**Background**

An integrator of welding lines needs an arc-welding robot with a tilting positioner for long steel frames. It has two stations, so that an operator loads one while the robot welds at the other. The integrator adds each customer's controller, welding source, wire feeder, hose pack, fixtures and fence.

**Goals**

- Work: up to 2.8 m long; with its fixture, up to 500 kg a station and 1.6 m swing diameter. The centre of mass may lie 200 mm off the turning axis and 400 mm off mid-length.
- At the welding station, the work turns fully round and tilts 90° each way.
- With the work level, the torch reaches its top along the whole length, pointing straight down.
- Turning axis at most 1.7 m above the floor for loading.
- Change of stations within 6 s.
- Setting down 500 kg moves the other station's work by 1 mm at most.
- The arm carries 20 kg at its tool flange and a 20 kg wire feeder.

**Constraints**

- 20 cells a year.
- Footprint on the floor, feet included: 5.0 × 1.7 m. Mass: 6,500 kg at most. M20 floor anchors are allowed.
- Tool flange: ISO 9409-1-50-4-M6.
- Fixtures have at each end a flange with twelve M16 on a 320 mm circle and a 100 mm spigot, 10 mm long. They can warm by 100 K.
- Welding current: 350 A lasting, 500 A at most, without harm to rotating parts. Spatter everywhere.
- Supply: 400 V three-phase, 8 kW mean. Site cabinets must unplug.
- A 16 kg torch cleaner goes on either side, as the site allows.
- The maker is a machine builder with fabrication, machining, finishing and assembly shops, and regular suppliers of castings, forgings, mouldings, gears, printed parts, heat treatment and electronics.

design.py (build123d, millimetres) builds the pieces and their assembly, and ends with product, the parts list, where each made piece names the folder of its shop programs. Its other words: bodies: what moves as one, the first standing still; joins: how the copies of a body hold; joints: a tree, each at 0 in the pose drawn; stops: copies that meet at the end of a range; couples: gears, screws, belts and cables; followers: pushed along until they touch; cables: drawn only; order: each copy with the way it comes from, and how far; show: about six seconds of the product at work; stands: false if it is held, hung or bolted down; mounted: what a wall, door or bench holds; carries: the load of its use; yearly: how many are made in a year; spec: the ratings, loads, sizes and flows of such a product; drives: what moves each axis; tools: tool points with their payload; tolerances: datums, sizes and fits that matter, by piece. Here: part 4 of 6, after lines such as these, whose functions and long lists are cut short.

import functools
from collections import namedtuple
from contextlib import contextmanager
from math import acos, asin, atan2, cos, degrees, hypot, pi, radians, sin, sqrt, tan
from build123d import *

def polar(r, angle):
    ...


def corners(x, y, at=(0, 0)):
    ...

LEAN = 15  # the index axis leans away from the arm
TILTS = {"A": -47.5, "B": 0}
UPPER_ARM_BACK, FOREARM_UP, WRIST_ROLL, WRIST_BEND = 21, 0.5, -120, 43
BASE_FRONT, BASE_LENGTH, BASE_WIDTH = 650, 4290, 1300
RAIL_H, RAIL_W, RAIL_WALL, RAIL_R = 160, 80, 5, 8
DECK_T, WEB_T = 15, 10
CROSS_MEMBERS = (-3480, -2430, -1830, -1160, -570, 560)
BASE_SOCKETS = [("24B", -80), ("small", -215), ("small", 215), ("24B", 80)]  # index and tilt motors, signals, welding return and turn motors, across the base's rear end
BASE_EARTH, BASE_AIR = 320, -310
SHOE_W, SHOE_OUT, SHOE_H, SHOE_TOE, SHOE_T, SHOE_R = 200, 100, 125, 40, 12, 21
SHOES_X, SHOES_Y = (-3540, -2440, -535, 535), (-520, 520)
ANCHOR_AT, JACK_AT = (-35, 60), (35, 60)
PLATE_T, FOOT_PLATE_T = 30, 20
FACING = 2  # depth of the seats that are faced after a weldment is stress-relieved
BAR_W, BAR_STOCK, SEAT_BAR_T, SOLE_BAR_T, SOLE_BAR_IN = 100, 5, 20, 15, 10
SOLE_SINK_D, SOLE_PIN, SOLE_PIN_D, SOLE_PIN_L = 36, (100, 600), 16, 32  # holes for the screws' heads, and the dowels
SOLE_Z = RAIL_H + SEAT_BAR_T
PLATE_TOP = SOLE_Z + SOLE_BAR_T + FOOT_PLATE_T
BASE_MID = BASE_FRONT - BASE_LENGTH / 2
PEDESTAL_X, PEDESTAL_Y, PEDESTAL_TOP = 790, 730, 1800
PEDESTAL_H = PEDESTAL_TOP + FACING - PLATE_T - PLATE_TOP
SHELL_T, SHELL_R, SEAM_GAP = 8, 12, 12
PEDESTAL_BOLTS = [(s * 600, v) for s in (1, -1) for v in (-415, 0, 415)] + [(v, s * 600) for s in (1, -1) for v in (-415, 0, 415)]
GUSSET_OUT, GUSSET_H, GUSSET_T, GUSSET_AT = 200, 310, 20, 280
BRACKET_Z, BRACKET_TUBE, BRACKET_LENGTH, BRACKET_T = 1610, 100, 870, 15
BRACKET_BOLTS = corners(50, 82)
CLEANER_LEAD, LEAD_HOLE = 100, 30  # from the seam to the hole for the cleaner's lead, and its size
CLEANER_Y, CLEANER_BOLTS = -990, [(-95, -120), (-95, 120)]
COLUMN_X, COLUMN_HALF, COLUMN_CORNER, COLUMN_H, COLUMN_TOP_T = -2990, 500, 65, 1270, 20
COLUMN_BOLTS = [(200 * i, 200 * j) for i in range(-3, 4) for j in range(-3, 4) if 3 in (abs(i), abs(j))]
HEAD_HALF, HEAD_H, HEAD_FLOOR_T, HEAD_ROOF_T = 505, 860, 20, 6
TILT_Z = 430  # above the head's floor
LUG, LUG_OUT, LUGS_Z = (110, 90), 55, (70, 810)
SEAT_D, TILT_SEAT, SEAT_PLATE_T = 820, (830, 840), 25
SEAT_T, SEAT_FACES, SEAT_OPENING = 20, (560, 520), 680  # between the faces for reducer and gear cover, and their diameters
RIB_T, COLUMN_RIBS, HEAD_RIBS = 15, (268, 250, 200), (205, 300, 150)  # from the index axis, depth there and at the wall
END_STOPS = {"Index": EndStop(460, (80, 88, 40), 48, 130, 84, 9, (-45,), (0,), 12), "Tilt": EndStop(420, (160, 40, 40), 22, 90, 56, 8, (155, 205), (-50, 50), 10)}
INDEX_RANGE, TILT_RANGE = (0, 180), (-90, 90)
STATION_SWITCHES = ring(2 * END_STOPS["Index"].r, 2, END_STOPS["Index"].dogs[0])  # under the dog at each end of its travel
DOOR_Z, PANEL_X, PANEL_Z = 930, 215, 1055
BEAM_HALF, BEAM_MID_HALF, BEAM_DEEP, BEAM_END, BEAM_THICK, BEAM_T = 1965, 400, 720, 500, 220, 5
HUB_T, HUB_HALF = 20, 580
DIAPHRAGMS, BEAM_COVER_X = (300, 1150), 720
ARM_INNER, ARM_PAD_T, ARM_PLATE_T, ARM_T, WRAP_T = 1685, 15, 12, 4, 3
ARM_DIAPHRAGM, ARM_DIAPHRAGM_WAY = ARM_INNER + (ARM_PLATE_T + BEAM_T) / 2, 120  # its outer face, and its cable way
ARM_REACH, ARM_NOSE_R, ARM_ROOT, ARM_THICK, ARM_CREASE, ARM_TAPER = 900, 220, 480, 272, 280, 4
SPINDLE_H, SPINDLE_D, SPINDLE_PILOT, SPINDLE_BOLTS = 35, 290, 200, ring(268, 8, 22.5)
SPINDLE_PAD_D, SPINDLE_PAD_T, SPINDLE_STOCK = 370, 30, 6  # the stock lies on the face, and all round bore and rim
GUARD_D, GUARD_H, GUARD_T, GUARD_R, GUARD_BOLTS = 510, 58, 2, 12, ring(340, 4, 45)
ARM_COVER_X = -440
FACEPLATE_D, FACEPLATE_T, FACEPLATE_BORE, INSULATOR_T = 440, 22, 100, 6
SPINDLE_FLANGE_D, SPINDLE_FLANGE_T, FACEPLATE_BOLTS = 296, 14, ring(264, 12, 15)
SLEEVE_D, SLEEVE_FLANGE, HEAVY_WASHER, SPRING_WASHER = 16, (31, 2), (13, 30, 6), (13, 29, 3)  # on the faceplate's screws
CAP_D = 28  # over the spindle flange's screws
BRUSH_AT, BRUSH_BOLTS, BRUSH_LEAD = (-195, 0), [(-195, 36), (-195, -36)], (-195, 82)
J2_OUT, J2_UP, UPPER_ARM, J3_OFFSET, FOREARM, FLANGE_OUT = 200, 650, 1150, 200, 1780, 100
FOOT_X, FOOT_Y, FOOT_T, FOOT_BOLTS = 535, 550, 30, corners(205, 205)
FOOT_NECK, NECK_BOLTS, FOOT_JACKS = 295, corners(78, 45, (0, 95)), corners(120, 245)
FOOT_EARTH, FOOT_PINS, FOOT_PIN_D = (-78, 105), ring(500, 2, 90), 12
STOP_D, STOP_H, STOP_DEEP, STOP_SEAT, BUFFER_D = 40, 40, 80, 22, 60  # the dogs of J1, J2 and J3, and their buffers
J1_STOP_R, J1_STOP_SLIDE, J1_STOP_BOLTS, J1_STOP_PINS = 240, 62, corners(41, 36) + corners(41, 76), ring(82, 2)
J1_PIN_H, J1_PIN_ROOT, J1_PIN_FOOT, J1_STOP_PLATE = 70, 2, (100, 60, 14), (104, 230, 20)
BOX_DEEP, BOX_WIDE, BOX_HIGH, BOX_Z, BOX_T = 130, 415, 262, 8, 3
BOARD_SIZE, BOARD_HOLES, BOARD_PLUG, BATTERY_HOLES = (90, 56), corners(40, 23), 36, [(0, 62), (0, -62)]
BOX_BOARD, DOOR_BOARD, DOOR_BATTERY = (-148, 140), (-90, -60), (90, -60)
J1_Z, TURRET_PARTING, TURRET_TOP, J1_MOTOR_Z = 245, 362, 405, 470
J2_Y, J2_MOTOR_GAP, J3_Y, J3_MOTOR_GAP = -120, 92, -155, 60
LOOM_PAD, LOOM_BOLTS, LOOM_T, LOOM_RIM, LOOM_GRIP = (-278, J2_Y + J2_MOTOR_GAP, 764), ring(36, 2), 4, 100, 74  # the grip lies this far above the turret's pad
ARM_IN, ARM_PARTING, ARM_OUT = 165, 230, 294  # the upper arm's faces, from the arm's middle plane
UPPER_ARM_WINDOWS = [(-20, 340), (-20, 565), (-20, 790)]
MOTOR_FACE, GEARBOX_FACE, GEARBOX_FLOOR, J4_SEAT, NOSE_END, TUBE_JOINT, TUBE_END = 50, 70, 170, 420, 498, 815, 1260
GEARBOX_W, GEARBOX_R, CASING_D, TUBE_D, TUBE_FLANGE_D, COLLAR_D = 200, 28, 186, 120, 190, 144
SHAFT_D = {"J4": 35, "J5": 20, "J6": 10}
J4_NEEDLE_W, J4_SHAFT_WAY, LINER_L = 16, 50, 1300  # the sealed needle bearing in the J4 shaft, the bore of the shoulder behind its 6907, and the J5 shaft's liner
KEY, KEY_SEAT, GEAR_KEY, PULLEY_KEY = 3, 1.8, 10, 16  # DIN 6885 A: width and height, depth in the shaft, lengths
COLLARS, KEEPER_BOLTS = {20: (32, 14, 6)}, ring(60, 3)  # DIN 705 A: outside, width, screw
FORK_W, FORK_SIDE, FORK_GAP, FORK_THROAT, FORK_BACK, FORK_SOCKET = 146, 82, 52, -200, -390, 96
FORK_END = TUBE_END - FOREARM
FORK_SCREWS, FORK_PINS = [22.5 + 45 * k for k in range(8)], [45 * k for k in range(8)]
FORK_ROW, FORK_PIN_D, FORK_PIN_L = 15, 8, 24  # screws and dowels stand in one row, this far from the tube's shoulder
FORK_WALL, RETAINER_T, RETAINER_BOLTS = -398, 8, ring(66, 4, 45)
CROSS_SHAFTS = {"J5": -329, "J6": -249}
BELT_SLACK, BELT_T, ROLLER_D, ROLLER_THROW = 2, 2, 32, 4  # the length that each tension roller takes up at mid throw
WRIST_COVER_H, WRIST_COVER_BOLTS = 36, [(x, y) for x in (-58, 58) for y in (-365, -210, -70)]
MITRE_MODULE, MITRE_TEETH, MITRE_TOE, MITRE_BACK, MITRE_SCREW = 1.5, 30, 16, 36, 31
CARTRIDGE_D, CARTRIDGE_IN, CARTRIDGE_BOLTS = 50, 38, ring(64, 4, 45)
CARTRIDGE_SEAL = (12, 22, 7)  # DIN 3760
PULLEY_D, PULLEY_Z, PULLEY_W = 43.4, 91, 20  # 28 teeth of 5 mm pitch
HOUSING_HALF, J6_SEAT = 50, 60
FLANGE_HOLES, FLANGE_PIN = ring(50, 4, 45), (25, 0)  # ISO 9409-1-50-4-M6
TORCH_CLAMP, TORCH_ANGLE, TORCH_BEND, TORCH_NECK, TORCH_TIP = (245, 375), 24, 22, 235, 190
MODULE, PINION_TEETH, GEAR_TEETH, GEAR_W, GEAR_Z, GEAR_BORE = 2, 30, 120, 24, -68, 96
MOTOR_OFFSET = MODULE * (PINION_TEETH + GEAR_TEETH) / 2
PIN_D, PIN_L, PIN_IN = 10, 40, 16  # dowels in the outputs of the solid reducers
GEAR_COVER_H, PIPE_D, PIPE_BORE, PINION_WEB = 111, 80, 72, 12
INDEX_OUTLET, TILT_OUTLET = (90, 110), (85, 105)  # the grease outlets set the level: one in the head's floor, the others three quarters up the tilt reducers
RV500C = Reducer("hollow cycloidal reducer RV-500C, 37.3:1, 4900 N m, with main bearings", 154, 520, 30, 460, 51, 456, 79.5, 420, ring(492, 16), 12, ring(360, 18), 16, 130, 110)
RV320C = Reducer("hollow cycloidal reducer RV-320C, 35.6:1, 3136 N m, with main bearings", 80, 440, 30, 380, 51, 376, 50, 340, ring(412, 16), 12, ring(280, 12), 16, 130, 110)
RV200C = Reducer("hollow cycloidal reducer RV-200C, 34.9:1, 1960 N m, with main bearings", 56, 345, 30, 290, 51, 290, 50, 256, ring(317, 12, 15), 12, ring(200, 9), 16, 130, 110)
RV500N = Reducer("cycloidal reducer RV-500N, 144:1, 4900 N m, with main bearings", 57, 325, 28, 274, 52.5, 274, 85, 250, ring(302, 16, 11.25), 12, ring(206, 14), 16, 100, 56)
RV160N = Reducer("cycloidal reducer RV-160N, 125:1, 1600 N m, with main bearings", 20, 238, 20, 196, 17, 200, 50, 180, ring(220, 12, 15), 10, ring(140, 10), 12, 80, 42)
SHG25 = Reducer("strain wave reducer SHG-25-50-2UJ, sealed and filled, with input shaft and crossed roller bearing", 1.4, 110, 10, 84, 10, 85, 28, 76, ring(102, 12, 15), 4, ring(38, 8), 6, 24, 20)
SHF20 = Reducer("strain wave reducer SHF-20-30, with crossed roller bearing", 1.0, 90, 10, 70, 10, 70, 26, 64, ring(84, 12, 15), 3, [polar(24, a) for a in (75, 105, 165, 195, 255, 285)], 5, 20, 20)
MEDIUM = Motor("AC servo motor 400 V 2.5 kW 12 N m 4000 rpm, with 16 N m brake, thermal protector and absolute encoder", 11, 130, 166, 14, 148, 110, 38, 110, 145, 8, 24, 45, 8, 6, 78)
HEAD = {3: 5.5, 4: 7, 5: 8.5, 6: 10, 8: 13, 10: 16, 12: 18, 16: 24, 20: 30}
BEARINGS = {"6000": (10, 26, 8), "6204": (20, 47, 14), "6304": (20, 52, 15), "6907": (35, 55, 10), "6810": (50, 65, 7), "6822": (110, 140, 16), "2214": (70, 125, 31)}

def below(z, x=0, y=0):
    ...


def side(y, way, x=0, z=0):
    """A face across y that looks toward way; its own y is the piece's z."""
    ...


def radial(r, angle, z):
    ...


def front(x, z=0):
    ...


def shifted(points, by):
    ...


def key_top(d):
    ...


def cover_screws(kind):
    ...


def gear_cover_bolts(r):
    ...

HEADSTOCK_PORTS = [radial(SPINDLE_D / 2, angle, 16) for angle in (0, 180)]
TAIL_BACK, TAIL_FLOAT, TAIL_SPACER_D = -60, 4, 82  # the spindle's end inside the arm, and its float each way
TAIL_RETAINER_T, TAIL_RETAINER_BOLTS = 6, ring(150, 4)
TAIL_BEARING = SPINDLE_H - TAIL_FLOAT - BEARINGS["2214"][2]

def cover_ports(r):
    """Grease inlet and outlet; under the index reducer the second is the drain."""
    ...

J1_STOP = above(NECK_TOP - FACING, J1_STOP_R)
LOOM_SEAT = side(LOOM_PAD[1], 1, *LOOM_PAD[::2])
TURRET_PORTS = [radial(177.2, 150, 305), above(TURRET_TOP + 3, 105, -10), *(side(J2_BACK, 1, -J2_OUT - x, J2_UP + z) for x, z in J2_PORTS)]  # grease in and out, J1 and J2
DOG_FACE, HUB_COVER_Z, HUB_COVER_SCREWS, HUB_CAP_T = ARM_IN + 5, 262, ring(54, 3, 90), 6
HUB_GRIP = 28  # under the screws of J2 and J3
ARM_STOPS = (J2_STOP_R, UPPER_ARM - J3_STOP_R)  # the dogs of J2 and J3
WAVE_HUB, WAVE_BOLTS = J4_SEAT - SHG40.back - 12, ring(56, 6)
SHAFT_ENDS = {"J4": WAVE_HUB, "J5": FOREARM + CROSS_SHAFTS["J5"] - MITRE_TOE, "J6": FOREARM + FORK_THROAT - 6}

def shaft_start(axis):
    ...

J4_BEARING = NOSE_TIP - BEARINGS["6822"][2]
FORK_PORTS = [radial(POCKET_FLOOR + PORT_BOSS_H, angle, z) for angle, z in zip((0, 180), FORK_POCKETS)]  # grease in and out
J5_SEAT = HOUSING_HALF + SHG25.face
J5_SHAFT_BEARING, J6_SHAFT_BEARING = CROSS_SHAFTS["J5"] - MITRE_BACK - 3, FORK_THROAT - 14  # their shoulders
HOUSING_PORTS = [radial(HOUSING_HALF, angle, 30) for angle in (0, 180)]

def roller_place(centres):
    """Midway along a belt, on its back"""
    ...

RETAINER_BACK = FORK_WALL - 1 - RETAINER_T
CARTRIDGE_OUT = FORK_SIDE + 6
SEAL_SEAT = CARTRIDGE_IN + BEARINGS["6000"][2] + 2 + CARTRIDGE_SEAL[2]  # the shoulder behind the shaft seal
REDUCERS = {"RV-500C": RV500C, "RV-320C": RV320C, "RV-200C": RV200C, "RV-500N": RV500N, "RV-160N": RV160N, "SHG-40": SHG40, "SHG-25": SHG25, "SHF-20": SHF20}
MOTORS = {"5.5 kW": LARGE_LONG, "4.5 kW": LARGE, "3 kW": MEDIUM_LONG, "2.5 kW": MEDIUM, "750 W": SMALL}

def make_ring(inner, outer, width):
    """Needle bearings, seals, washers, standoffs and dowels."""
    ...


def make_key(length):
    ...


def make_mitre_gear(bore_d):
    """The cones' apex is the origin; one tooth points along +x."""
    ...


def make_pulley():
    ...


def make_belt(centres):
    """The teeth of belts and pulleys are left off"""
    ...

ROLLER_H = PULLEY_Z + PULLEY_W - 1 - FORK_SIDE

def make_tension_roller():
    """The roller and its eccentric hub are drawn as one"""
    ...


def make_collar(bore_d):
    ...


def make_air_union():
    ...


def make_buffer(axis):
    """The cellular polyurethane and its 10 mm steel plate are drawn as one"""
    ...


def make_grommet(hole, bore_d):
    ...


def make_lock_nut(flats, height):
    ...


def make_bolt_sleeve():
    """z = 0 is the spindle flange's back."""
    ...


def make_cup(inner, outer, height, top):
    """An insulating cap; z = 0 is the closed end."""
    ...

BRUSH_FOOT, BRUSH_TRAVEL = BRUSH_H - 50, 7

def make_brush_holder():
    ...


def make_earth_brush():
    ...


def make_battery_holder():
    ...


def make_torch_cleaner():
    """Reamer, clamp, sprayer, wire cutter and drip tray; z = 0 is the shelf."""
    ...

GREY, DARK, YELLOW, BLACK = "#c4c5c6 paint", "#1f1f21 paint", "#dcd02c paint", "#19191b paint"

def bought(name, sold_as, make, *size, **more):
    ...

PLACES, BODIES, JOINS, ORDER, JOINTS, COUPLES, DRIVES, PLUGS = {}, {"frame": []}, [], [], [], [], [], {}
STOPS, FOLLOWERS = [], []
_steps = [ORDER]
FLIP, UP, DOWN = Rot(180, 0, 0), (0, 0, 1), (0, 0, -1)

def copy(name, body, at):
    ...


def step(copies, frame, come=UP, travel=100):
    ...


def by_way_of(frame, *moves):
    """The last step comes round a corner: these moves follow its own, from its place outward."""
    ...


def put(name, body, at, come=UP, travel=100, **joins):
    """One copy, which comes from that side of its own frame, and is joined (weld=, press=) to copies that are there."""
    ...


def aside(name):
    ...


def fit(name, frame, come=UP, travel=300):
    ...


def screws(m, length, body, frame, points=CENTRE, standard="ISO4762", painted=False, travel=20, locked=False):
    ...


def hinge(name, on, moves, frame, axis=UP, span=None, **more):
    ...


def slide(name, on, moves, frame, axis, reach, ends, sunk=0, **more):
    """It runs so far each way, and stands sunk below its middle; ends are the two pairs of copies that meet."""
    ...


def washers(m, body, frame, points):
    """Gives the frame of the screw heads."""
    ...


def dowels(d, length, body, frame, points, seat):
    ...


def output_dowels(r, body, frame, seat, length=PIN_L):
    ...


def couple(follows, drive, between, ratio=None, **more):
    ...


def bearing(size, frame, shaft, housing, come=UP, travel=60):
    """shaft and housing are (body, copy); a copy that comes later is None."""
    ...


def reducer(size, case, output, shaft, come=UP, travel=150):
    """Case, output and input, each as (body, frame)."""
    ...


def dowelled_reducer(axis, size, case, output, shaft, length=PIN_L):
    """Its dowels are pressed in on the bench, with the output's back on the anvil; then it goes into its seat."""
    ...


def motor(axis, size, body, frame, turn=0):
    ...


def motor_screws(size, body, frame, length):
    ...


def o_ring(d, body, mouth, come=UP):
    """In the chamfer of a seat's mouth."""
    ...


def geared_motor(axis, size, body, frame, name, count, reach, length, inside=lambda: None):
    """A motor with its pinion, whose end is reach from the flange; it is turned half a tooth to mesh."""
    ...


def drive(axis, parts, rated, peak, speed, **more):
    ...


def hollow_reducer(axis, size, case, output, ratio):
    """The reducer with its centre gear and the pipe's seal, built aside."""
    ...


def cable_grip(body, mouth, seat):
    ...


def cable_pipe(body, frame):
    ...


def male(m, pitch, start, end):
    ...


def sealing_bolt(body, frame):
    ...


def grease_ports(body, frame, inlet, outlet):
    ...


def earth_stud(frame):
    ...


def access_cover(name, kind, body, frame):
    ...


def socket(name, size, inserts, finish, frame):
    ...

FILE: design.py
ARM_INSERTS = "three 1000 V modules of 2 x 70 A, one 690 V module of 3 x 40 A and two 400 V modules of 12 x 10 A"
TILT_INSERTS, TURN_INSERTS = "five 1000 V modules of 2 x 70 A and one 400 V module of 12 x 10 A", "two 690 V modules of 3 x 40 A and 4 x 10 A"
SIGNAL_INSERTS = "three 50 V modules of 25 x 4 A"


def battery_board(sheet, frame, t, board_at):
    """On the face z = 0 of a sheet that is t thick."""
    posts = [copy(bought("Standoff M3x12", "STANDOFF M3x12", make_ring, 3, 4.2, 12), "frame", frame * Pos(*p, -t)) for p in shifted(BOARD_HOLES, board_at)]
    step(posts, frame, DOWN, 20)
    JOINS.extend([post, sheet, "press"] for post in posts)
    put("Battery board", "frame", frame * Pos(*board_at, 12 - t), travel=30)
    screws(3, 6, "frame", frame * Pos(*board_at, 13.6 - t), BOARD_HOLES)


# ---------------------------------------------------------------- Frames of the links
FLOOR = Location()
COLUMN = Pos(COLUMN_X, 0, PLATE_TOP) * Rot(0, -LEAN, 0)
COLUMN_TOP = COLUMN * Pos(0, 0, COLUMN_H + COLUMN_TOP_T)
INDEX_SEAT = COLUMN_TOP * Pos(0, 0, FACING) * Rot(0, 0, 90)
HEAD_AT = COLUMN_TOP * Pos(0, 0, SEAT_T + RV500C.face)
HEAD_SIDES = {s: HEAD_AT * Pos(0, 0, HEAD_FLOOR_T) * Rot(0, 0, turn) for s, turn in (("A", 0), ("B", 180))}
TILT_SEATS = {s: at * radial(HEAD_HALF + FACING, 0, TILT_Z).location for s, at in HEAD_SIDES.items()}
BEAMS = {s: at * front(HEAD_HALF + SEAT_T + RV320C.face, TILT_Z).location * Rot(0, 0, TILTS[s]) for s, at in HEAD_SIDES.items()}
TURN_Z = HUB_T + BEAM_THICK + ARM_PAD_T + ARM_REACH
END_ARMS = {(s, end): at * Plane((end * ARM_INNER, 0, TURN_Z), (0, 0, 1), (end, 0, 0)).location for s, at in BEAMS.items() for end in (-1, 1)}
PANEL = Plane((BASE_FRONT - BASE_LENGTH, 0, RAIL_H / 2), (0, 1, 0), (-1, 0, 0)).location
ARM = Pos(0, 0, PEDESTAL_TOP)
LOOM_BRACKET = ARM * LOOM_SEAT.location
BOX = ARM * Pos(FOOT_NECK, 0, BOX_Z)
SHOULDER = ARM * side(0, -1, -J2_OUT, J2_UP).location
UPPER = SHOULDER * Rot(0, 0, -UPPER_ARM_BACK)
ELBOW = ARM * Pos(-J2_OUT, 0, J2_UP) * Rot(0, UPPER_ARM_BACK, 0) * Pos(0, 0, UPPER_ARM) * Rot(0, FOREARM_UP - UPPER_ARM_BACK, 0) * Pos(0, 0, J3_OFFSET) * Rot(0, -90, 0)
FORE = ELBOW * Rot(0, 0, WRIST_ROLL)
FORK = FORE * Pos(0, 0, FOREARM)
WRIST = FORK * Rot(0, WRIST_BEND, 0)
TORCH = WRIST * Plane((0, *TORCH_CLAMP), (0, *polar(-1, TORCH_ANGLE)), (0, *polar(1, TORCH_ANGLE + 90))).location

def buffer_seats(axis, face, span):
    """The two blocks' faces, which look back at the dogs."""
    stop = END_STOPS[axis]
    back = stop.block[2] / 2 + stop.length - stop.stroke / 2
    return [face * Rot(0, 0, dog + end + s * stop.square_at) * side(s * back, -s, stop.r).location for s, dog, end in zip((-1, 1), (min(stop.dogs), max(stop.dogs)), span)]


def dogs(axis, body, frame, plate):
    """They hang under the face z = 0."""
    stop = END_STOPS[axis]
    _, h, t = stop.block
    for angle in stop.dogs:
        put(axis + " dog", body, frame * Rot(0, 0, angle) * side(t / 2, 1, stop.r, -h).location, (0, -1, 0), weld=[plate])


BUFFER_SEATS = {"index": buffer_seats("Index", COLUMN_TOP, INDEX_RANGE),
                **{"tilt " + s: buffer_seats("Tilt", at * front(HEAD_HALF + SEAT_PLATE_T, TILT_Z).location, TILT_RANGE) for s, at in HEAD_SIDES.items()}}

# ---------------------------------------------------------------- Weldments
with aside("base"):
    deck = put("Deck", "frame", Pos(0, 0, RAIL_H))
    rails = [put("Base rail", "frame", Pos(BASE_MID, s * (BASE_WIDTH - RAIL_W) / 2, RAIL_H / 2) * Rot(90 - 90 * s, 0, 0), (0, 0, -s), weld=[deck]) for s in (1, -1)]
    webs = [put("Cross member", "frame", front(x, RAIL_H / 2).location, (0, -1, 0), 200, weld=rails) for x in CROSS_MEMBERS]
    ends = [put(name, "frame", face * Pos(0, 0, -WEB_T), weld=rails) for name, face in (("Base end", front(BASE_FRONT, RAIL_H / 2).location), ("Socket member", PANEL))]
    JOINS.extend([deck, member, "weld"] for member in webs[2:4])
    for name, x, under in (("Pedestal", 0, ([rails[0]], [webs[4], deck], [rails[1]], [webs[5], ends[0]])), ("Column", COLUMN_X, ([rails[0]], [ends[1]], [rails[1]], [webs[1], deck]))):
        bars = [put(name + " seat bar", "frame", Pos(x, 0, RAIL_H) * Rot(0, 0, 90 * k), weld=parts) for k, parts in enumerate(under)]
        JOINS.extend([bars[k - 1], bar, "weld"] for k, bar in enumerate(bars))
        for k, bar in enumerate(bars[:3]):  # three dowels in three slots place the foot without straining it
            dowels(SOLE_PIN_D, SOLE_PIN_L, "frame", Pos(x, 0, RAIL_H) * Rot(0, 0, 90 * k), [SOLE_PIN], bar)
    SHOES = []
    for at, wall in [*((Pos(x, s * BASE_WIDTH / 2) * Rot(0, 0, 90 - 90 * s), rail) for s, rail in zip((1, -1), rails) for x in SHOES_X),
                     *((Pos(BASE_MID + s * BASE_LENGTH / 2, y) * Rot(0, 0, -90 * s), end) for s, end in zip((1, -1), ends) for y in SHOES_Y)]:
        SHOES.append(put("Anchor shoe", "frame", at, (0, 1, 0), weld=[wall]))
    for at in PLACES["Anchor shoe"]:  # levelling screws
        screws(12, 30, "frame", at * Pos(0, 0, 30), [JACK_AT], "ISO4026")
        put(bought("Lock nut M12", "ISO4035 M12", make_lock_nut, 18, 6), "frame", at * Pos(*JACK_AT, SHOE_T), travel=40)
    for name, inserts, (size, y) in zip(("Base power socket", "Base socket", "Welding return socket", "Turn power socket"), (TILT_INSERTS, SIGNAL_INSERTS, "an insulated single-pole 650 A insert", TURN_INSERTS), BASE_SOCKETS):
        socket(name, size, inserts, DARK, PANEL * Pos(y, 0))
    earth_stud(PANEL * Pos(BASE_EARTH, 0))
    put(bought("Air union", "push-in bulkhead union M16x1 for 8 mm hose", make_air_union, finish="brass", material="brass", threads=male(16, 1, 0, -22)), "frame", PANEL * Pos(BASE_AIR, 0), travel=40)


def foot_plate(name, x):
    plate = put(name + " foot plate", "frame", Pos(x, 0, PLATE_TOP - FOOT_PLATE_T))
    for turn in range(0, 360, 90):
        put(name + " sole bar", "frame", Pos(x, 0, SOLE_Z) * Rot(0, 0, turn), DOWN, weld=[plate])
    return plate


def seamed_shells(names, body, frame, plate, bar, half, height):
    """Two half shells on a plate, with a backing bar behind each seam."""
    shells = [put(name, body, frame * Rot(0, 0, turn), weld=[plate]) for name, turn in zip(names, (0, 180))]
    for s in (1, -1):
        put(bar, body, frame * side(s * (half - SHELL_T), -s, z=height / 2).location, weld=shells)
    return shells


def rib_frame(name, body, frame, ribs, plates):
    """Two long and two cross ribs, standing on the face z = 0 of the frame."""
    at = lambda turn: frame * Rot(0, 0, turn) * side(ribs[0], 1).location
    long_ribs = [put(name + " rib", body, at(turn), (0, 1, 0), weld=plates) for turn in (0, 180)]
    for turn in (90, 270):
        put(name + " cross rib", body, at(turn), (0, 1, 0), ribs[1] + 50, weld=plates + long_ribs)
    return long_ribs


with aside("pedestal"):
    plate = foot_plate("Pedestal", 0)
    shells = seamed_shells(["Pedestal shell"] * 2, "frame", Pos(0, 0, PLATE_TOP), plate, "Pedestal backing bar", PEDESTAL_Y / 2, PEDESTAL_H)
    for turn in range(0, 360, 90):
        for s in (1, -1):
            at = Rot(0, 0, turn) * side(s * GUSSET_AT + GUSSET_T / 2, -1, (PEDESTAL_Y if turn % 180 else PEDESTAL_X) / 2, PLATE_TOP).location
            put("Gusset", "frame", at, (0, 1, 0), weld=[plate, shells[at.position.X < 0]])
    top = put("Pedestal top plate", "frame", Pos(0, 0, PLATE_TOP + PEDESTAL_H), weld=shells)
    dowels(FOOT_PIN_D, PIN_L, "frame", ARM * Pos(0, 0, PIN_IN - PIN_L), FOOT_PINS, top)
    for x, y in corners(1, 1):
        name, bore_d = ("Lead grommet", 15) if x == y == -1 else ("Blanking plug", 0)
        bought(name, f"{name.lower()} for a {LEAD_HOLE} mm hole, EPDM", make_grommet, LEAD_HOLE, bore_d, finish="black rubber", material="rubber EPDM")
        put(name, "frame", side(y * PEDESTAL_Y / 2, y, x * CLEANER_LEAD, BRACKET_Z).location, press=[shells[x < 0]])

BRACKET = side(-PEDESTAL_Y / 2, -1, z=BRACKET_Z).location
SHELF = Pos(0, CLEANER_Y, BRACKET_Z + BRACKET_TUBE / 2)
with aside("cleaner bracket"):
    plate = put("Bracket plate", "frame", BRACKET)
    tube = put("Bracket tube", "frame", BRACKET * Pos(0, 0, BRACKET_T), weld=[plate])
    put("Bracket cap", "frame", BRACKET * Pos(0, 0, BRACKET_T + BRACKET_LENGTH), weld=[tube])
    put("Cleaner shelf", "frame", SHELF, weld=[tube])

with aside("column top"):
    top = put("Column top plate", "frame", COLUMN * Pos(0, 0, COLUMN_H))
    ribs = rib_frame("Column", "frame", COLUMN * below(COLUMN_H).location, COLUMN_RIBS, [top, put("Seat ring", "frame", INDEX_SEAT, weld=[top])])
    for at in BUFFER_SEATS["index"]:
        put("Index buffer block", "frame", at, (0, 1, 0), weld=[top])

with aside("column"):
    plate = foot_plate("Column", COLUMN_X)
    shells = seamed_shells(["Column front shell", "Column rear shell"], "frame", COLUMN, plate, "Column backing bar", COLUMN_HALF, COLUMN_H)
    fit("column top", COLUMN)
    JOINS.extend([part, shell, "weld"] for part in (top, *ribs) for shell in shells)

with aside("head"):
    plate = put("Head floor", "head", HEAD_AT)
    dogs("Index", "head", HEAD_AT, plate)
    ribs = rib_frame("Head", "head", HEAD_SIDES["A"], HEAD_RIBS, [plate])
    shells = seamed_shells(["Head shell"] * 2, "head", HEAD_SIDES["A"], plate, "Head backing bar", HEAD_HALF, HEAD_H)
    JOINS.extend([part, shell, "weld"] for part in ribs for shell in shells)
    for s, shell in zip(TILTS, shells):
        seat = put("Tilt seat", "head", TILT_SEATS[s], weld=[shell])
        for at in BUFFER_SEATS["tilt " + s]:
            put("Tilt buffer block", "head", at, (0, 1, 0), weld=[seat])
        for z in LUGS_Z:
            put("Head lug", "head", HEAD_SIDES[s] * side(-HEAD_HALF, -1, z=z).location, weld=shells)
    put("Head roof", "head", HEAD_SIDES["A"] * Pos(0, 0, HEAD_H), weld=shells)

BULKHEADS = {}
for s, beam in BEAMS.items():
    body = "beam " + s
    with aside(body):
        back = put("Beam back", body, beam * Pos(0, 0, HUB_T))
        dogs("Tilt", body, beam, put("Hub plate", body, beam, DOWN, weld=[back]))
        strips = [put("Beam edge strip", body, beam * Pos(0, 0, HUB_T + BEAM_T) * Rot(0, 0, turn), weld=[back]) for turn in (0, 180)]
        for name, x in zip(("Inner diaphragm", "Outer diaphragm", "Arm diaphragm"), (*DIAPHRAGMS, ARM_DIAPHRAGM)):
            for turn in (0, 180):
                at = beam * Rot(0, 0, turn) * front(x - BEAM_T, HUB_T + BEAM_THICK / 2).location
                BULKHEADS[s, x, turn] = at * FLIP, put(name, body, at, (0, 1, 0), 250, weld=[back, *strips])
        face = put("Beam front", body, beam * Pos(0, 0, HUB_T + BEAM_THICK - BEAM_T), weld=strips + [BULKHEADS[s, ARM_DIAPHRAGM, turn][1] for turn in (0, 180)])
        for turn in (0, 180):  # the ends stay open until the arm diaphragms are welded to the front
            put("Beam end", body, beam * Rot(0, 0, turn) * front(BEAM_HALF - 2 - BEAM_T, HUB_T + BEAM_THICK / 2).location, weld=[back, face, *strips])
        for end in (-1, 1):
            pad = put("Arm pad", body, beam * Pos(end * (ARM_INNER + ARM_THICK / 2), 0, HUB_T + BEAM_THICK), weld=[face])
            plate = put("Arm inner plate" if end > 0 else "Drive arm plate", body, END_ARMS[s, end], (1, 0, 0), weld=[pad])
            put("Spindle pad", body, END_ARMS[s, end], weld=[plate])
            wrap = put("Arm wrap", body, END_ARMS[s, end], weld=[pad, plate])
            put("Arm outer plate", body, END_ARMS[s, end], weld=[pad, wrap])

with aside("torch bracket"):
    plate = put("Torch bracket foot", "flange", WRIST)
    plate = put("Torch bracket", "flange", WRIST * front(0).location, (0, 1, 0), weld=[plate])
    torch_clamp = put("Torch clamp", "flange", TORCH, (-1, 0, 0), weld=[plate])


# ---------------------------------------------------------------- Positioner
def positioner_drive(axis, size, ratio, cover, body, seat, moved, output, speed):
    r, case, motor_at = REDUCERS[size], seat * Pos(0, 0, SEAT_T), seat * Pos(MOTOR_OFFSET, 0, -GEAR_COVER_H)
    through_hatch = lambda: body == "head" and by_way_of(HEAD_AT, (0, 0, HEAD_H))
    gear = hollow_reducer(axis, size, (body, case), (moved, output * Pos(0, 0, FACING - r.face)), ratio)
    fit(axis + " reducer", seat)
    screws(r.m, 45, body, case * Pos(0, 0, r.flange), r.holes)
    o_ring(r.spigot, body, seat, DOWN)  # rolled onto the reducer's spigot, which holds it
    through_hatch()
    with aside(axis + " gear cover"):
        put(cover, body, seat * FLIP)
        grease_ports(body, seat * FLIP, *cover_ports(r))
        cable_pipe(body, seat * Pos(0, 0, -GEAR_COVER_H))
    fit(axis + " gear cover", seat, DOWN, 185)
    if body == "head":  # through the hatch and over the cross rib
        by_way_of(HEAD_SIDES[axis[-1]], (0, 0, 120), (-55, 0, 0), (0, 0, HEAD_H))
    screws(10, 35, body, seat * below(-16).location, gear_cover_bolts(r), travel=200)
    through_hatch()
    parts, small = geared_motor(axis, "4.5 kW", body, motor_at, "Positioner pinion", PINION_TEETH, GEAR_COVER_H + SEAT_T + GEAR_Z + 4, 35, through_hatch)
    couple(axis + " rotor", axis + " centre gear", (small, gear), -GEAR_TEETH / PINION_TEETH)
    kind = "Tilt" if body == "head" else "Index"
    stop = END_STOPS[kind]
    for at in BUFFER_SEATS[axis]:
        put(kind + " buffer", body, at * Pos(0, stop.middle), travel=20)
        screws(stop.m, 55, body, at * below(-stop.block[2], 0, stop.middle).location, [(x, 0) for x in stop.screws], locked=True)
    drive(axis, parts, 3130, 7800, speed)


def stop_dog(body, frame):
    """Gives its buffer."""
    dog = put("Stop dog", body, frame, travel=STOP_DEEP + 10)
    screws(12, 120, body, frame * Pos(0, 0, STOP_SEAT), locked=True)
    name = bought("Stop buffer", f"polyurethane buffer sleeve {STOP_D}x{BUFFER_D}x{STOP_H - 2}, 90 Shore A", make_ring, STOP_D - 1, BUFFER_D, STOP_H - 2, finish="#c9b458 plastic", material="TPU")
    return put(name, body, frame, travel=50, press=[dog])


GLASS_EPOXY = {"finish": "#2b2320 plastic", "material": "phenolic laminate"}


def faceplate(body, frame):
    """Friction alone carries the drive's 3600 N m, at 0.15: ten M12 at 129 N m hold the flange with 5600 N m,
    and twelve insulated M12 at 60 N m hold the faceplate with 5900. These press the laminate with 44 MPa, and spring washers follow its creep."""
    face, back = frame * Pos(0, 0, SPINDLE_FLANGE_T), frame * FLIP
    top = face * Pos(0, 0, INSULATOR_T + FACEPLATE_T)
    under_heads = [(bought("Insulating sleeve M12", "flanged insulating sleeve M12x19, glass-epoxy", make_bolt_sleeve, **GLASS_EPOXY), SLEEVE_FLANGE[1]),
                   (bought("Heavy washer M12", "heavy washer DIN 7349 13x30x6", make_ring, *HEAVY_WASHER, finish="zinc steel", material="steel"), HEAVY_WASHER[2]),
                   (bought("Conical washer M12", "conical spring washer DIN 6796 13x29x3", make_ring, *SPRING_WASHER, finish="blackened steel", material="steel"), SPRING_WASHER[2])]  # drawn pressed flat
    with aside(body + " with its flange"):
        plate = put("Faceplate", body, face * Pos(0, 0, INSULATOR_T))
        put("Insulator", body, face, DOWN)
        put("Spindle flange", body, frame, DOWN)
        for name, t in under_heads:
            step([copy(name, body, back * Pos(*p)) for p in FACEPLATE_BOLTS], back, travel=40)
            back *= Pos(0, 0, t)
        screws(12, 50, body, back, FACEPLATE_BOLTS, locked=True)
    fit(body + " with its flange", frame, travel=100)
    screws(12, 35, body, face, RV160N.out_holes, travel=60)
    name = bought("Insulating cap", f"counterbore cap {CAP_D}x10, silicone", make_cup, HEAD[12] + 1, 1.025 * CAP_D, 10, 1.2, finish="black rubber", material="silicone")
    caps = [copy(name, body, top * Pos(*p, -0.3)) for p in RV160N.out_holes]
    step(caps, top, travel=20)
    JOINS.extend([cap, plate, "press"] for cap in caps)
    return plate


SWITCH_END = SEAT_T + RV500C.face - END_STOPS["Index"].block[1] - 2 - 50  # its face is 2 under the dog
bought("Index buffer", "cellular polyurethane buffer 80x120 on a steel plate, 84 mm stroke, 1.1 kJ", make_buffer, "Index", finish="black plastic", material="steel", grams=750)
bought("Tilt buffer", "cellular polyurethane buffer 160x36x80 on a steel plate, 56 mm stroke, 0.8 kJ", make_buffer, "Tilt", finish="black plastic", material="steel", grams=700)
hinge("index", "frame", "head", HEAD_AT, span=INDEX_RANGE, after={"tilt A": -TILTS["A"]})  # the beams lie level for a change of stations, and tilt on the arm's side
for s, beam in BEAMS.items():
    hinge("tilt " + s, "head", "beam " + s, beam, span=[end - TILTS[s] for end in TILT_RANGE], after={"tilt A": -TILTS["A"], "index": 180} if s == "B" else {})

fit("base", FLOOR)
with aside("column with its drive"):
    fit("column", FLOOR)
    positioner_drive("index", "RV-500C", 37.3, "Index gear cover", "frame", INDEX_SEAT, "head", HEAD_AT, 80)
    for at in STATION_SWITCHES:
        name = bought("Station switch", "inductive proximity switch M12x1, 24 V, 4 mm", make_ring, 0, 12, 50, finish="brass", material="brass", threads=male(12, 1, 0, 50))
        put(name, "frame", COLUMN_TOP * Pos(*at, SWITCH_END))
        name = bought("Switch lock nut", "lock nut M12x1, 17 across flats", make_lock_nut, 17, 4, finish="brass", material="brass", threads=[{**male(12, 1, 0, 4)[0], "male": False}])
        put(name, "frame", COLUMN_TOP * Pos(*at), travel=40)
fit("column with its drive", FLOOR)
for row in (lambda x: x < -500, lambda x: x > -500):  # the rear row lies under the column's lean
    screws(20, 35, "frame", Pos(COLUMN_X, 0, SOLE_Z + SOLE_BAR_T), [p for p in COLUMN_BOLTS if row(p[0])], locked=True)
fit("head", HEAD_AT)  # on a film of flange sealant inside the screws' circle
screws(16, 45, "head", HEAD_SIDES["A"], RV500C.out_holes)
sealing_bolt("head", HEAD_SIDES["A"] * Pos(*INDEX_OUTLET))

for s, beam in BEAMS.items():
    body, turn, plate, tail = "beam " + s, "turn " + s, "faceplate " + s, "tail " + s
    positioner_drive("tilt " + s, "RV-320C", 35.6, "Gear cover", "head", TILT_SEATS[s], body, beam, 75)
    driven, idle = (END_ARMS[s, end] * below(SPINDLE_STOCK).location for end in (-1, 1))
    case, motor_at = driven * Pos(0, 0, SPINDLE_H), driven * Pos(0, 0, SPINDLE_H - J3_MOTOR_GAP) * Rot(0, 0, 180)
    hinge(turn, body, plate, case, span=(-360, 360))
    with aside("headstock " + s):
        put("Headstock housing", body, driven)
        o_ring(RV160N.spigot, body, case)
        o_ring(MEDIUM.pilot, body, motor_at * FLIP)
        parts = dowelled_reducer(turn, "RV-160N", (body, case), (plate, case), (turn + " rotor", case * Rot(0, 0, 180)), 28)
        screws(10, 35, body, case * Pos(0, 0, RV160N.flange), RV160N.holes)
        drive(turn, motor(turn, "2.5 kW", body, motor_at), 1200, 3600, 120)
        motor_screws("2.5 kW", body, motor_at, 30)
        couple(turn + " rotor", turn, (parts[2], parts[1]), 125, unit=True)
    sunk = TAIL_FLOAT if TILTS[s] else 0  # on the empty, tilted beam the spindle lies on its rear stop; a fixture is bolted on with it midway
    floating = idle * Pos(0, 0, -sunk)
    with aside("tail spindle " + s):
        spindle = put("Tail spindle", tail, floating)
        output_dowels(RV160N, tail, floating * Pos(0, 0, SPINDLE_H), spindle, 28)
    with aside("tailstock " + s):
        housing = put("Tail housing", body, idle)
        inner, outer = bearing("2214", floating * Pos(0, 0, TAIL_BEARING), (tail, None), ("tail ring " + s, None))
        retainer = put("Tail retainer", body, idle * Pos(0, 0, SPINDLE_H))
        screws(6, 16, body, idle * Pos(0, 0, SPINDLE_H + TAIL_RETAINER_T), TAIL_RETAINER_BOLTS, locked=True)
        fit("tail spindle " + s, floating, travel=130)
        JOINS.append([spindle, inner, "press"])
        put("Bearing spacer", tail, floating, DOWN)
        put("Spindle end washer", tail, floating * below(TAIL_BACK).location)
        screws(16, 40, tail, floating * below(TAIL_BACK - 12).location, locked=True)
    slide("tail float " + s, body, "tail ring " + s, idle * Pos(0, 0, SPINDLE_H / 2), UP, TAIL_FLOAT, ((outer, housing), (outer, retainer)), sunk, holds_by="load")
    hinge(tail, "tail ring " + s, tail, idle * Pos(0, 0, SPINDLE_H / 2), DOWN)  # in use the fixture, which is left out, ties it to the driven plate
    with aside("equipped " + body):
        fit(body, beam)
        for x, hand_hole in zip(DIAPHRAGMS, (0, BEAM_COVER_X)):
            for angle in (0, 180):
                cable_grip(body, *BULKHEADS[s, x, angle])
                by_way_of(beam * Rot(0, 0, angle), (hand_hole - x, 0, 0), (0, 0, BEAM_THICK))
        for name, at in (("headstock ", driven), ("tailstock ", idle)):
            fit(name + s, at)
            screws(10, 55, body, at * Pos(0, 0, SPINDLE_H), SPINDLE_BOLTS, travel=100)
            put("Guard pan", body, at * Pos(0, 0, SPINDLE_STOCK), travel=140)
            screws(6, 10, body, at * Pos(0, 0, SPINDLE_STOCK + GUARD_T), GUARD_BOLTS, "ISO7380", travel=120)
        at, sold_as = idle * Pos(*BRUSH_AT, SPINDLE_STOCK + GUARD_T), "welding current brush 500 A, copper-graphite, in its sprung and insulated holder"
        brush = [copy(bought(name, sold_as, make, finish="brass", material="brass", grams=450), on, at * Pos(0, 0, z))
                 for name, make, on, z in (("Earth brush", make_earth_brush, "brush " + s, -sunk), ("Brush holder", make_brush_holder, body, 0))]
        step(brush, at)
        slide("brush " + s, body, "brush " + s, at * Pos(0, 0, BRUSH_FOOT), UP, BRUSH_TRAVEL, [brush] * 2, sunk)
        screws(6, 20, body, idle * Pos(0, 0, SPINDLE_STOCK + GUARD_T + 8), BRUSH_BOLTS, travel=120)
        grease_ports(body, driven, *HEADSTOCK_PORTS)
        by_way_of(driven, (0, 0, 120))
        plates = [faceplate(turning, at * Pos(0, 0, SPINDLE_H + RV160N.face)) for turning, at in ((plate, driven), (tail, floating))]
        FOLLOWERS.append({"joint": "brush " + s, "between": [brush[0], plates[1]], "toward": 1})
    fit("equipped " + body, beam, travel=120)
    screws(16, 45, body, beam * Pos(0, 0, HUB_T), RV320C.out_holes)
    for name, kind, x in (("Hub cover", "hub", 0), ("Beam cover", "beam", BEAM_COVER_X), ("Beam cover", "beam", -BEAM_COVER_X)):
        access_cover(name, kind, body, beam * Pos(x, 0, HUB_T + BEAM_THICK))
    access_cover("Beam cover", "beam", body, END_ARMS[s, -1] * below(0, ARM_COVER_X).location)

access_cover("Head hatch", "hatch", "head", HEAD_SIDES["A"] * Pos(0, 0, HEAD_H + HEAD_ROOF_T))
access_cover("Column door", "door", "frame", COLUMN * front(COLUMN_HALF, DOOR_Z).location)
for x, y in corners(1, 1):
    access_cover("Column panel", "panel", "frame", COLUMN * side(y * COLUMN_HALF, y, x * PANEL_X, PANEL_Z).location)
REAR_DOOR = COLUMN * front(-COLUMN_HALF - BOX_T, DOOR_Z).location
with aside("battery door"):
    inside = REAR_DOOR * Pos(0, 0, BOX_T)
    battery_board(put("Battery door", "frame", REAR_DOOR), inside, BOX_T, DOOR_BOARD)
    put(bought("Encoder battery", "battery holder with four alkaline C cells, 6 V 7 Ah, and its lead", make_battery_holder, finish="black plastic", material="ABS", grams=330), "frame", inside * Pos(*DOOR_BATTERY), travel=40)
    screws(3, 6, "frame", inside * Pos(*DOOR_BATTERY, 3), BATTERY_HOLES)
fit("battery door", REAR_DOOR, DOWN, 60)
screws(6, 10, "frame", REAR_DOOR * FLIP, cover_screws("door"), "ISO7380")

fit("pedestal", FLOOR)
screws(20, 35, "frame", Pos(0, 0, SOLE_Z + SOLE_BAR_T), PEDESTAL_BOLTS, locked=True)
fit("cleaner bracket", BRACKET)
screws(8, 25, "frame", BRACKET * Pos(0, 0, BRACKET_T), BRACKET_BOLTS, locked=True)
put(bought("Torch cleaner", "torch cleaning station 24 V 6 bar, with reamer, sprayer and wire cutter", make_torch_cleaner, finish=DARK, material="aluminium", grams=16000), "frame", SHELF * Pos(0, 0, WEB_T))
screws(10, 20, "frame", SHELF * Pos(0, 0, WEB_T + 10), CLEANER_BOLTS, travel=40)
by_way_of(SHELF, (-400, 0, 0))

# ---------------------------------------------------------------- Arm: J1 and J2
J1_CASE = ARM * Pos(0, 0, J1_Z) * Rot(0, 0, 90) * FLIP
J2_CASE = SHOULDER * Pos(0, 0, -J2_Y)
J3_CASE = ELBOW * side(J3_Y, -1, -J3_OFFSET).location
hinge("J1", "frame", "turret", J1_CASE, DOWN, (-180, 180))
hinge("J2", "turret", "upper arm", J2_CASE, UP, (UPPER_ARM_BACK - 90, UPPER_ARM_BACK + 135))
hinge("J3", "upper arm", "elbow", J3_CASE, DOWN, (-60, 210))
hinge("J4", "elbow", "forearm", ELBOW * Pos(0, 0, J4_SEAT), UP, (-200 - (WRIST_ROLL + 180), 200 - (WRIST_ROLL + 180)))
hinge("J5", "forearm", "wrist", FORK, (0, 1, 0), (-140 - WRIST_BEND, 140 - WRIST_BEND))
hinge("J6", "wrist", "flange", WRIST * Pos(0, 0, J6_SEAT), UP, (-450, 450))

with aside("foot and turret"):
    put("Turret", "turret", ARM)
    grease_ports("turret", ARM, *TURRET_PORTS[:2])
    grease_ports("turret", ARM, *TURRET_PORTS[2:])
    j1_buffer = stop_dog("turret", ARM * below(J1_Z, -J1_STOP_R).location)
    o_ring(RV200C.spigot, "turret", J1_CASE)
    j1_gear = hollow_reducer("J1", "RV-200C", ("turret", J1_CASE), ("frame", ARM * below(J1_Z).location), -34.9)
    fit("J1 reducer", J1_CASE)
    screws(12, 50, "turret", J1_CASE * Pos(0, 0, RV200C.flange), RV200C.holes)
    foot = put("Arm foot", "frame", ARM, DOWN)
    screws(16, 55, "frame", ARM * below(J1_Z - RV200C.face - 30).location, RV200C.out_holes)
    track = ARM * J1_STOP.location
    dowels(FOOT_PIN_D, PIN_L, "frame", track * Pos(0, 0, PIN_IN - PIN_L), J1_STOP_PINS, foot)
    pin = put("J1 stop pin", "J1 stop", track * Pos(0, 0, -J1_PIN_FOOT[2] - 0.3), travel=40)
    by_way_of(ARM, (200, 0, 0))
    plate = put("J1 stop plate", "frame", track, travel=65)
    by_way_of(ARM, (200, 0, 0))
    screws(10, 30, "frame", track * Pos(0, 0, J1_STOP_PLATE[2] - 10), J1_STOP_BOLTS, painted=YELLOW)
slide("J1 stop", "frame", "J1 stop", track, (0, 1, 0), J1_STOP_SLIDE, [(pin, plate)] * 2)
FOLLOWERS.append({"joint": "J1 stop", "between": [pin, j1_buffer], "pushed": True})
fit("foot and turret", ARM)

screws(20, 55, "frame", ARM * Pos(0, 0, FOOT_T - 2), FOOT_BOLTS, painted=YELLOW)
cable_pipe("turret", J1_CASE * Pos(0, 0, J1_Z - TURRET_TOP))
parts, small = geared_motor("J1", "4.5 kW", "turret", J1_CASE * Pos(MOTOR_OFFSET, 0, J1_Z - J1_MOTOR_Z) * Rot(0, 0, 180), "J1 pinion", PINION_TEETH, J1_MOTOR_Z - J1_Z + GEAR_Z + 2, 35)
couple("J1 rotor", "J1 centre gear", (small, j1_gear), -GEAR_TEETH / PINION_TEETH)
drive("J1", parts, 1960, 4900, 175)


def in_line_drive(axis, size, motor_size, body, case, output, gap, turn, ratio, lengths):
    """A solid reducer with the motor on its axis; the motor's plugs look toward turn."""
    r, motor_at = REDUCERS[size], case * Pos(0, 0, -gap) * Rot(0, 0, turn)
    o_ring(r.spigot, body, case)
    parts = dowelled_reducer(axis, size, (body, case), output, (axis + " rotor", case * Rot(0, 0, turn)))
    screws(r.m, lengths[0], body, case * Pos(0, 0, r.flange), r.holes)
    o_ring(MOTORS[motor_size].pilot, body, motor_at * FLIP)
    turning = motor(axis, motor_size, body, motor_at)
    motor_screws(motor_size, body, motor_at, lengths[1])
    couple(axis + " rotor", axis, (parts[2], parts[1]), ratio, unit=True)
    return turning


drive("J2", in_line_drive("J2", "RV-500N", "5.5 kW", "turret", J2_CASE, ("upper arm", UPPER * Pos(0, 0, -J2_Y)), J2_MOTOR_GAP, -90, 144, (50, 35)), 4600, 7800, 175)
bracket = put("Loom bracket", "turret", LOOM_BRACKET)
screws(8, 16, "turret", LOOM_BRACKET * Pos(0, 0, LOOM_T), LOOM_BOLTS)
cable_grip("turret", LOOM_BRACKET * Pos(0, LOOM_GRIP, LOOM_T), bracket)
with aside("upper arm"):
    casting = put("Upper arm", "upper arm", UPPER)
    gripping, blind = ("Cable grommet", "split cable grommet with a tie that grips the loom,", 64), ("Blind grommet", "blind grommet", 0)
    for at, (name, kind, bore_d) in zip(UPPER_ARM_WINDOWS, (gripping, blind, gripping)):
        put(bought(name, kind + " for an 88 mm hole, EPDM", make_grommet, 88, bore_d, finish="black rubber", material="rubber EPDM"), "upper arm", UPPER * below(ARM_IN + 7, *at).location, press=[casting])
    for along in ARM_STOPS:
        stop_dog("upper arm", UPPER * below(DOG_FACE, 0, along).location)
fit("upper arm", UPPER)
screws(16, 55, "upper arm", washers(16, "upper arm", UPPER * Pos(0, 0, RV500N.face - J2_Y + HUB_GRIP), RV500N.out_holes), RV500N.out_holes)

# ---------------------------------------------------------------- Arm: wrist and forearm
HALF_TOOTH = Rot(0, 0, 180 / MITRE_TEETH)
PULLEY = bought("Timing pulley 28 teeth", "timing pulley HTD 5M, 28 teeth, for 15 mm belt, bore 10 with keyway", make_pulley, finish="aluminium", material="aluminium")


def keyed(name, body, frame, shaft, z, come=DOWN, key=GEAR_KEY, m=5, length=10):
    """A wheel that goes on a shaft: the key carries the torque, and a set screw on the key keeps the wheel in its place."""
    put(bought(f"Parallel key {KEY}x{KEY}x{key}", f"parallel key DIN 6885 A {KEY}x{KEY}x{key}", make_key, key, finish="steel", material="steel"), body, frame * radial(shaft / 2 - KEY_SEAT, 0, z).location, travel=4)
    by_way_of(frame, [120 * v for v in come])
    wheel = put(name, body, frame, come, 120)
    screws(m, length, body, frame * radial(key_top(shaft) + length, 0, z).location, standard="ISO4026", travel=90 if m > 5 else 20)
    return wheel


def pulley(body, frame):
    return keyed(PULLEY, body, frame, SHAFT_D["J6"], PULLEY_Z + PULLEY_W / 2, UP, PULLEY_KEY)


def mitre_gear(body, frame, d=10):
    name = bought(f"Mitre gear bore {d}", f"hardened mitre gear, module 1.5, 30 teeth, bore {d} with keyway", make_mitre_gear, d, finish="steel", material="steel")
    return keyed(name, body, frame, d, MITRE_SCREW, length=10 if d == 10 else 5)


def needle_bearing(inner, outer, body, frame, come, seat, travel=30, width=10, sealed=False):
    size = f"HK{inner}{width}" + ".2RS" * sealed
    name = bought(f"Needle bearing {size}", f"drawn cup needle bearing {size}, {inner}x{outer}x{width}", make_ring, inner + 0.04, outer, width, finish="steel", material="steel")
    put(name, body, frame, come, travel, press=[seat])


def spacer(d, width, body, frame, come=UP, travel=40):
    size = f"{d}x{1.4 * d:g}x{width}"
    put(bought("Spacer ring " + size, "ground spacer ring " + size, make_ring, d + 0.1, 1.4 * d, width, finish="steel", material="steel"), body, frame, come, travel)


def thrust_washer(frame, come):
    """Between the J6 and the J5 shaft, with 0.1 of end play."""
    put(bought("Thrust washer", "sintered bronze thrust washer 10x18x2.9", make_ring, 10.1, 18, 2.9, finish="bronze", material="sintered bronze"), "J6 shaft", frame, come, 160)


def collar(d, body, frame, come, travel):
    outside, width, m = COLLARS[d]
    put(bought(f"Shaft collar {d}", f"shaft collar DIN 705 A{d}", make_collar, d, finish="blackened steel", material="steel"), body, frame, come, travel)
    screws(m, m, body, frame * radial(outside / 2, 0, width / 2).location, standard="ISO4026")


def cartridge(body, fixed, turning):
    """A cross shaft on two sealed bearings, with a mitre gear inside and a pulley outside; a lip seal keeps the gears' grease from the belt."""
    width, (d, seat, w) = BEARINGS["6000"][2], CARTRIDGE_SEAL
    seal = bought(f"Shaft seal {d}x{seat}x{w}", f"radial shaft seal {d}x{seat}x{w} NBR", make_ring, d - 0.2, seat, w, finish="black rubber", material="rubber NBR")
    with aside(body):
        sleeve, shaft = put("Bearing cartridge", "forearm", fixed), f"Cross shaft-{len(PLACES.get('Cross shaft', ())) + 1}"
        put(seal, "forearm", fixed * Pos(0, 0, SEAL_SEAT - w), DOWN, 40, press=[sleeve])
        bearing("6000", fixed * Pos(0, 0, CARTRIDGE_IN), (body, shaft), ("forearm", sleeve), DOWN)
        put("Cross shaft", body, turning)
        bearing("6000", fixed * Pos(0, 0, CARTRIDGE_OUT - width), (body, shaft), ("forearm", sleeve))
        spacer(10, CARTRIDGE_IN - MITRE_BACK, body, turning * Pos(0, 0, MITRE_BACK), DOWN)
        spacer(10, PULLEY_Z - CARTRIDGE_OUT, body, turning * Pos(0, 0, CARTRIDGE_OUT))
        wheels = mitre_gear(body, turning), pulley(body, turning)
    hinge(body, "forearm", body, fixed)
    o_ring(CARTRIDGE_D, "forearm", fixed * Pos(0, 0, FORK_SIDE))
    fit(body, fixed, travel=90)
    screws(4, 16, "forearm", fixed * Pos(0, 0, CARTRIDGE_OUT), CARTRIDGE_BOLTS, "ISO10642")
    return wheels


def belt(axis, frame):
    centres = -CROSS_SHAFTS[axis]
    name = bought(axis + " timing belt", f"timing belt HTD {2 * centres + 140 + BELT_SLACK}-5M-15", make_belt, centres, finish="black rubber", material="rubber CR")
    _steps[-1].append({"put": [copy(name, "forearm", frame)], "in_place": "wound"})  # it slides on slack, together with one of its pulleys
    at = frame * Pos(*roller_place(centres), FORK_SIDE)
    put(bought("Tension roller", f"belt tension roller {ROLLER_D}x18 on an eccentric of {ROLLER_THROW} mm throw", make_tension_roller, finish="steel", material="steel"), "forearm", at, (1, 0, 0), 70)
    screws(6, 35, "forearm", at * Pos(0, ROLLER_THROW, ROLLER_H - 6), locked=True)
    return name + "-1"


APEX = {axis: ELBOW * below(FOREARM + z).location for axis, z in CROSS_SHAFTS.items()}
with aside("nested shafts"):
    j5_shaft = put("J5 shaft", "J5 shaft", ELBOW)
    span = SHAFT_ENDS["J5"] - shaft_start("J5") - 10
    needle_bearing(10, 14, "J5 shaft", ELBOW * Pos(0, 0, shaft_start("J5")), DOWN, j5_shaft)
    # The liner keeps the J6 shaft from whirling; it needs no grease, and the needle cups shut it in, with room to grow when warm.
    liner = bought("Shaft liner", f"PTFE tube 12x0.9, {LINER_L} long", make_ring, 10.2, 12, LINER_L, finish="white plastic", material="PTFE")
    put(liner, "J5 shaft", ELBOW * Pos(0, 0, (shaft_start("J5") + SHAFT_ENDS["J5"] - LINER_L) / 2), UP, span + 20)
    needle_bearing(10, 14, "J5 shaft", ELBOW * Pos(0, 0, shaft_start("J5") + span), UP, j5_shaft)
    j5_rings = bearing("6304", ELBOW * below(FOREARM + J5_SHAFT_BEARING).location, ("J5 shaft", j5_shaft), ("forearm", None), DOWN)
    spacer(20, 3, "J5 shaft", ELBOW * Pos(0, 0, FOREARM + J5_SHAFT_BEARING))  # ground spacers set the mitre gears' mounting distances
    j5_mitre = mitre_gear("J5 shaft", APEX["J5"], 20)
    front_ring = ELBOW * below(FOREARM + J5_SHAFT_BEARING - BEARINGS["6304"][2]).location
    spacer(20, 3, "J5 shaft", front_ring, UP, 1320)
    collar(20, "J5 shaft", front_ring * Pos(0, 0, 3), UP, 1320)
    j6_shaft = put("J6 shaft", "J6 shaft", ELBOW, DOWN, 1500)
    thrust_washer(ELBOW * below(SHAFT_ENDS["J5"] + 3).location, DOWN)
    spacer(10, FOREARM + CROSS_SHAFTS["J6"] - MITRE_BACK - SHAFT_ENDS["J5"] - 3, "J6 shaft", ELBOW * Pos(0, 0, SHAFT_ENDS["J5"] + 3), UP, 160)
    j6_mitre = mitre_gear("J6 shaft", APEX["J6"])

J6_CASE, J5_CASE = WRIST * Pos(0, 0, J6_SEAT), FORK * side(J5_SEAT, 1).location * FLIP
with aside("J6 reducer"):
    j6_reducer = reducer("SHF-20", ("wrist", J6_CASE), ("flange", J6_CASE), ("J6 input", J6_CASE))
    j6_input_mitre = mitre_gear("J6 input", WRIST)
with aside("tool flange"):
    dowels(6, 20, "flange", WRIST * Pos(0, 0, FLANGE_OUT - 12), [FLANGE_PIN], put("Tool flange", "flange", WRIST))
SIDES = {s: FORK * side(0, s).location for s in (1, -1)}
with aside("wrist"):
    fork = put("Wrist fork", "forearm", FORK)
    grease_ports("forearm", FORK, *FORK_PORTS)
    fit("nested shafts", FORK, DOWN, 350)
    JOINS.append([j5_rings[1], fork, "press"])
    put("Bearing retainer", "forearm", FORK, DOWN, 1320)
    screws(5, 20, "forearm", FORK * below(RETAINER_BACK).location, RETAINER_BOLTS, travel=130, locked=True)
    bearing("6000", FORK * Pos(0, 0, J6_SHAFT_BEARING), ("J6 shaft", j6_shaft), ("forearm", fork), travel=30)
    put(bought("Sealing cap 26x4", "sealing end cap 26x4 NBR", make_ring, 0, 26, 4, finish="black rubber", material="rubber NBR"), "forearm", FORK * Pos(0, 0, FORK_THROAT - 5), travel=20, press=[fork])
    with aside("wrist housing"):
        housing = put("Wrist housing", "wrist", WRIST)
        grease_ports("wrist", WRIST, *HOUSING_PORTS)
        trunnion = bearing("6810", WRIST * side(-HOUSING_HALF, 1).location, ("forearm", None), ("wrist", housing), DOWN)[0]
    fit("wrist housing", FORK, travel=150)
    j5_reducer = reducer("SHG-25", ("forearm", J5_CASE), ("wrist", WRIST * side(J5_SEAT, 1).location * FLIP), ("J5 input", J5_CASE), DOWN)
    screws(SHG25.m, 16, "forearm", J5_CASE * FLIP, SHG25.holes, locked=True)
    screws(6, 20, "wrist", WRIST * side(HOUSING_HALF - 12, -1).location, SHG25.out_holes, travel=110)
    j5_pulley = pulley("J5 input", SIDES[1])
    idler = cartridge("J6 idler", SIDES[-1], WRIST * side(0, -1).location * HALF_TOOTH)
    JOINS.append([trunnion, "Bearing cartridge-1", "press"])  # a push fit, so that the ring can float
    cross = {axis: cartridge(axis + " cross shaft", at := SIDES[s] * Pos(0, CROSS_SHAFTS[axis]), at * HALF_TOOTH) for axis, s in (("J5", 1), ("J6", -1))}
    o_ring(SHF20.spigot, "wrist", J6_CASE)
    fit("J6 reducer", WRIST, travel=80)
    screws(SHF20.m, 16, "wrist", J6_CASE * Pos(0, 0, SHF20.flange), SHF20.holes, locked=True)
    fit("tool flange", WRIST, travel=100)
    screws(5, 16, "flange", WRIST * Pos(0, 0, FLANGE_OUT - 6), SHF20.out_holes, locked=True)
    belts = {axis: belt(axis, SIDES[s]) for axis, s in (("J5", 1), ("J6", -1))}
    for at in SIDES.values():
        put("Wrist cover", "forearm", at * Pos(0, 0, FORK_SIDE))
        screws(5, 40, "forearm", at * Pos(0, 0, FORK_SIDE + WRIST_COVER_H - 6), WRIST_COVER_BOLTS, painted=YELLOW)
    tube = put("Forearm tube", "forearm", FORE, DOWN, 1250)
    for angle in FORK_SCREWS:
        screws(6, 25, "forearm", FORK * radial((TUBE_D + 1) / 2, angle, FORK_END + FORK_ROW).location, standard="ISO10642", painted=YELLOW)
    name = bought("Fork dowel with retaining compound", f"ISO2338 {FORK_PIN_D}x{FORK_PIN_L}", make_ring, 0, FORK_PIN_D, FORK_PIN_L, finish=YELLOW)
    for angle in FORK_PINS:  # sunk flush in holes that are reamed through both walls; they carry the wrist's moment
        put(name, "forearm", FORK * radial(TUBE_D / 2 - FORK_PIN_L, angle, FORK_END + FORK_ROW).location, travel=30, press=[fork, tube])
    bearing("6204", FORE * Pos(0, 0, TUBE_JOINT - 6), ("J5 shaft", j5_shaft), ("forearm", tube), DOWN, 780)
    face = FORE * below(TUBE_JOINT - 6).location  # three washers keep its outer ring in
    step([copy(bought("Keeper washer M6", "large washer ISO 7093 6.4x18x1.6", make_ring, 6.4, 18, 1.6, finish="zinc steel", material="steel"), "forearm", face * Pos(*p)) for p in KEEPER_BOLTS], face)
    screws(6, 10, "forearm", face * Pos(0, 0, 1.6), KEEPER_BOLTS, "ISO7380")

# ---------------------------------------------------------------- Arm: elbow
J4_CASE = ELBOW * Pos(0, 0, J4_SEAT)
with aside("J4 reducer"):
    j4_reducer = reducer("SHG-40", ("elbow", J4_CASE), ("forearm", FORE * Pos(0, 0, J4_SEAT)), ("J4 shaft", J4_CASE))
    j4_shaft = put("J4 shaft", "J4 shaft", ELBOW, DOWN)
    screws(4, 16, "J4 shaft", ELBOW * below(WAVE_HUB - 8).location, WAVE_BOLTS, locked=True)
    needle_bearing(20, 26, "J4 shaft", ELBOW * Pos(0, 0, shaft_start("J4")), DOWN, j4_shaft, width=J4_NEEDLE_W, sealed=True)  # its lips keep the gear case's grease out of the forearm
hinge("J4 shaft", "elbow", "J4 shaft", J4_CASE)
hinge("J5 input", "forearm", "J5 input", SIDES[1])
hinge("J6 input", "wrist", "J6 input", J6_CASE)
for axis in CROSS_SHAFTS:
    hinge(axis + " shaft", "forearm", axis + " shaft", FORK * Pos(0, 0, CROSS_SHAFTS[axis]))
# The forearm carries the J5 and J6 shafts round, and the wrist the J6 gear: the J5 motor also turns 1.5 x J4, and the J6 motor 1.5 x J4 and 1.5 x J5.
# The controller adds these turns; each couple names its main driver only
couple("J4 shaft", "J4", (j4_reducer[2], j4_reducer[1]), 51, unit=True)
couple("J5 input", "J5", (j5_reducer[2], j5_reducer[1]), 51, unit=True)
couple("J5 cross shaft", "J5 input", (cross["J5"][1], j5_pulley), belt=belts["J5"])
couple("J5 shaft", "J5 cross shaft", (j5_mitre, cross["J5"][0]), 1)
couple("J6 input", "J6", (j6_reducer[2], j6_reducer[1]), 31, unit=True)
couple("J6 idler", "J6 input", (idler[0], j6_input_mitre), -1)
couple("J6 cross shaft", "J6 idler", (cross["J6"][1], idler[1]), belt=belts["J6"])
couple("J6 shaft", "J6 cross shaft", (j6_mitre, cross["J6"][0]), 1)

with aside("forearm root"):  # the bearing's outer ring is a push fit, free to find its place along the nose
    bearing("6822", FORE * Pos(0, 0, J4_BEARING), ("forearm", put("Forearm root", "forearm", FORE)), ("elbow", None), DOWN, 340)
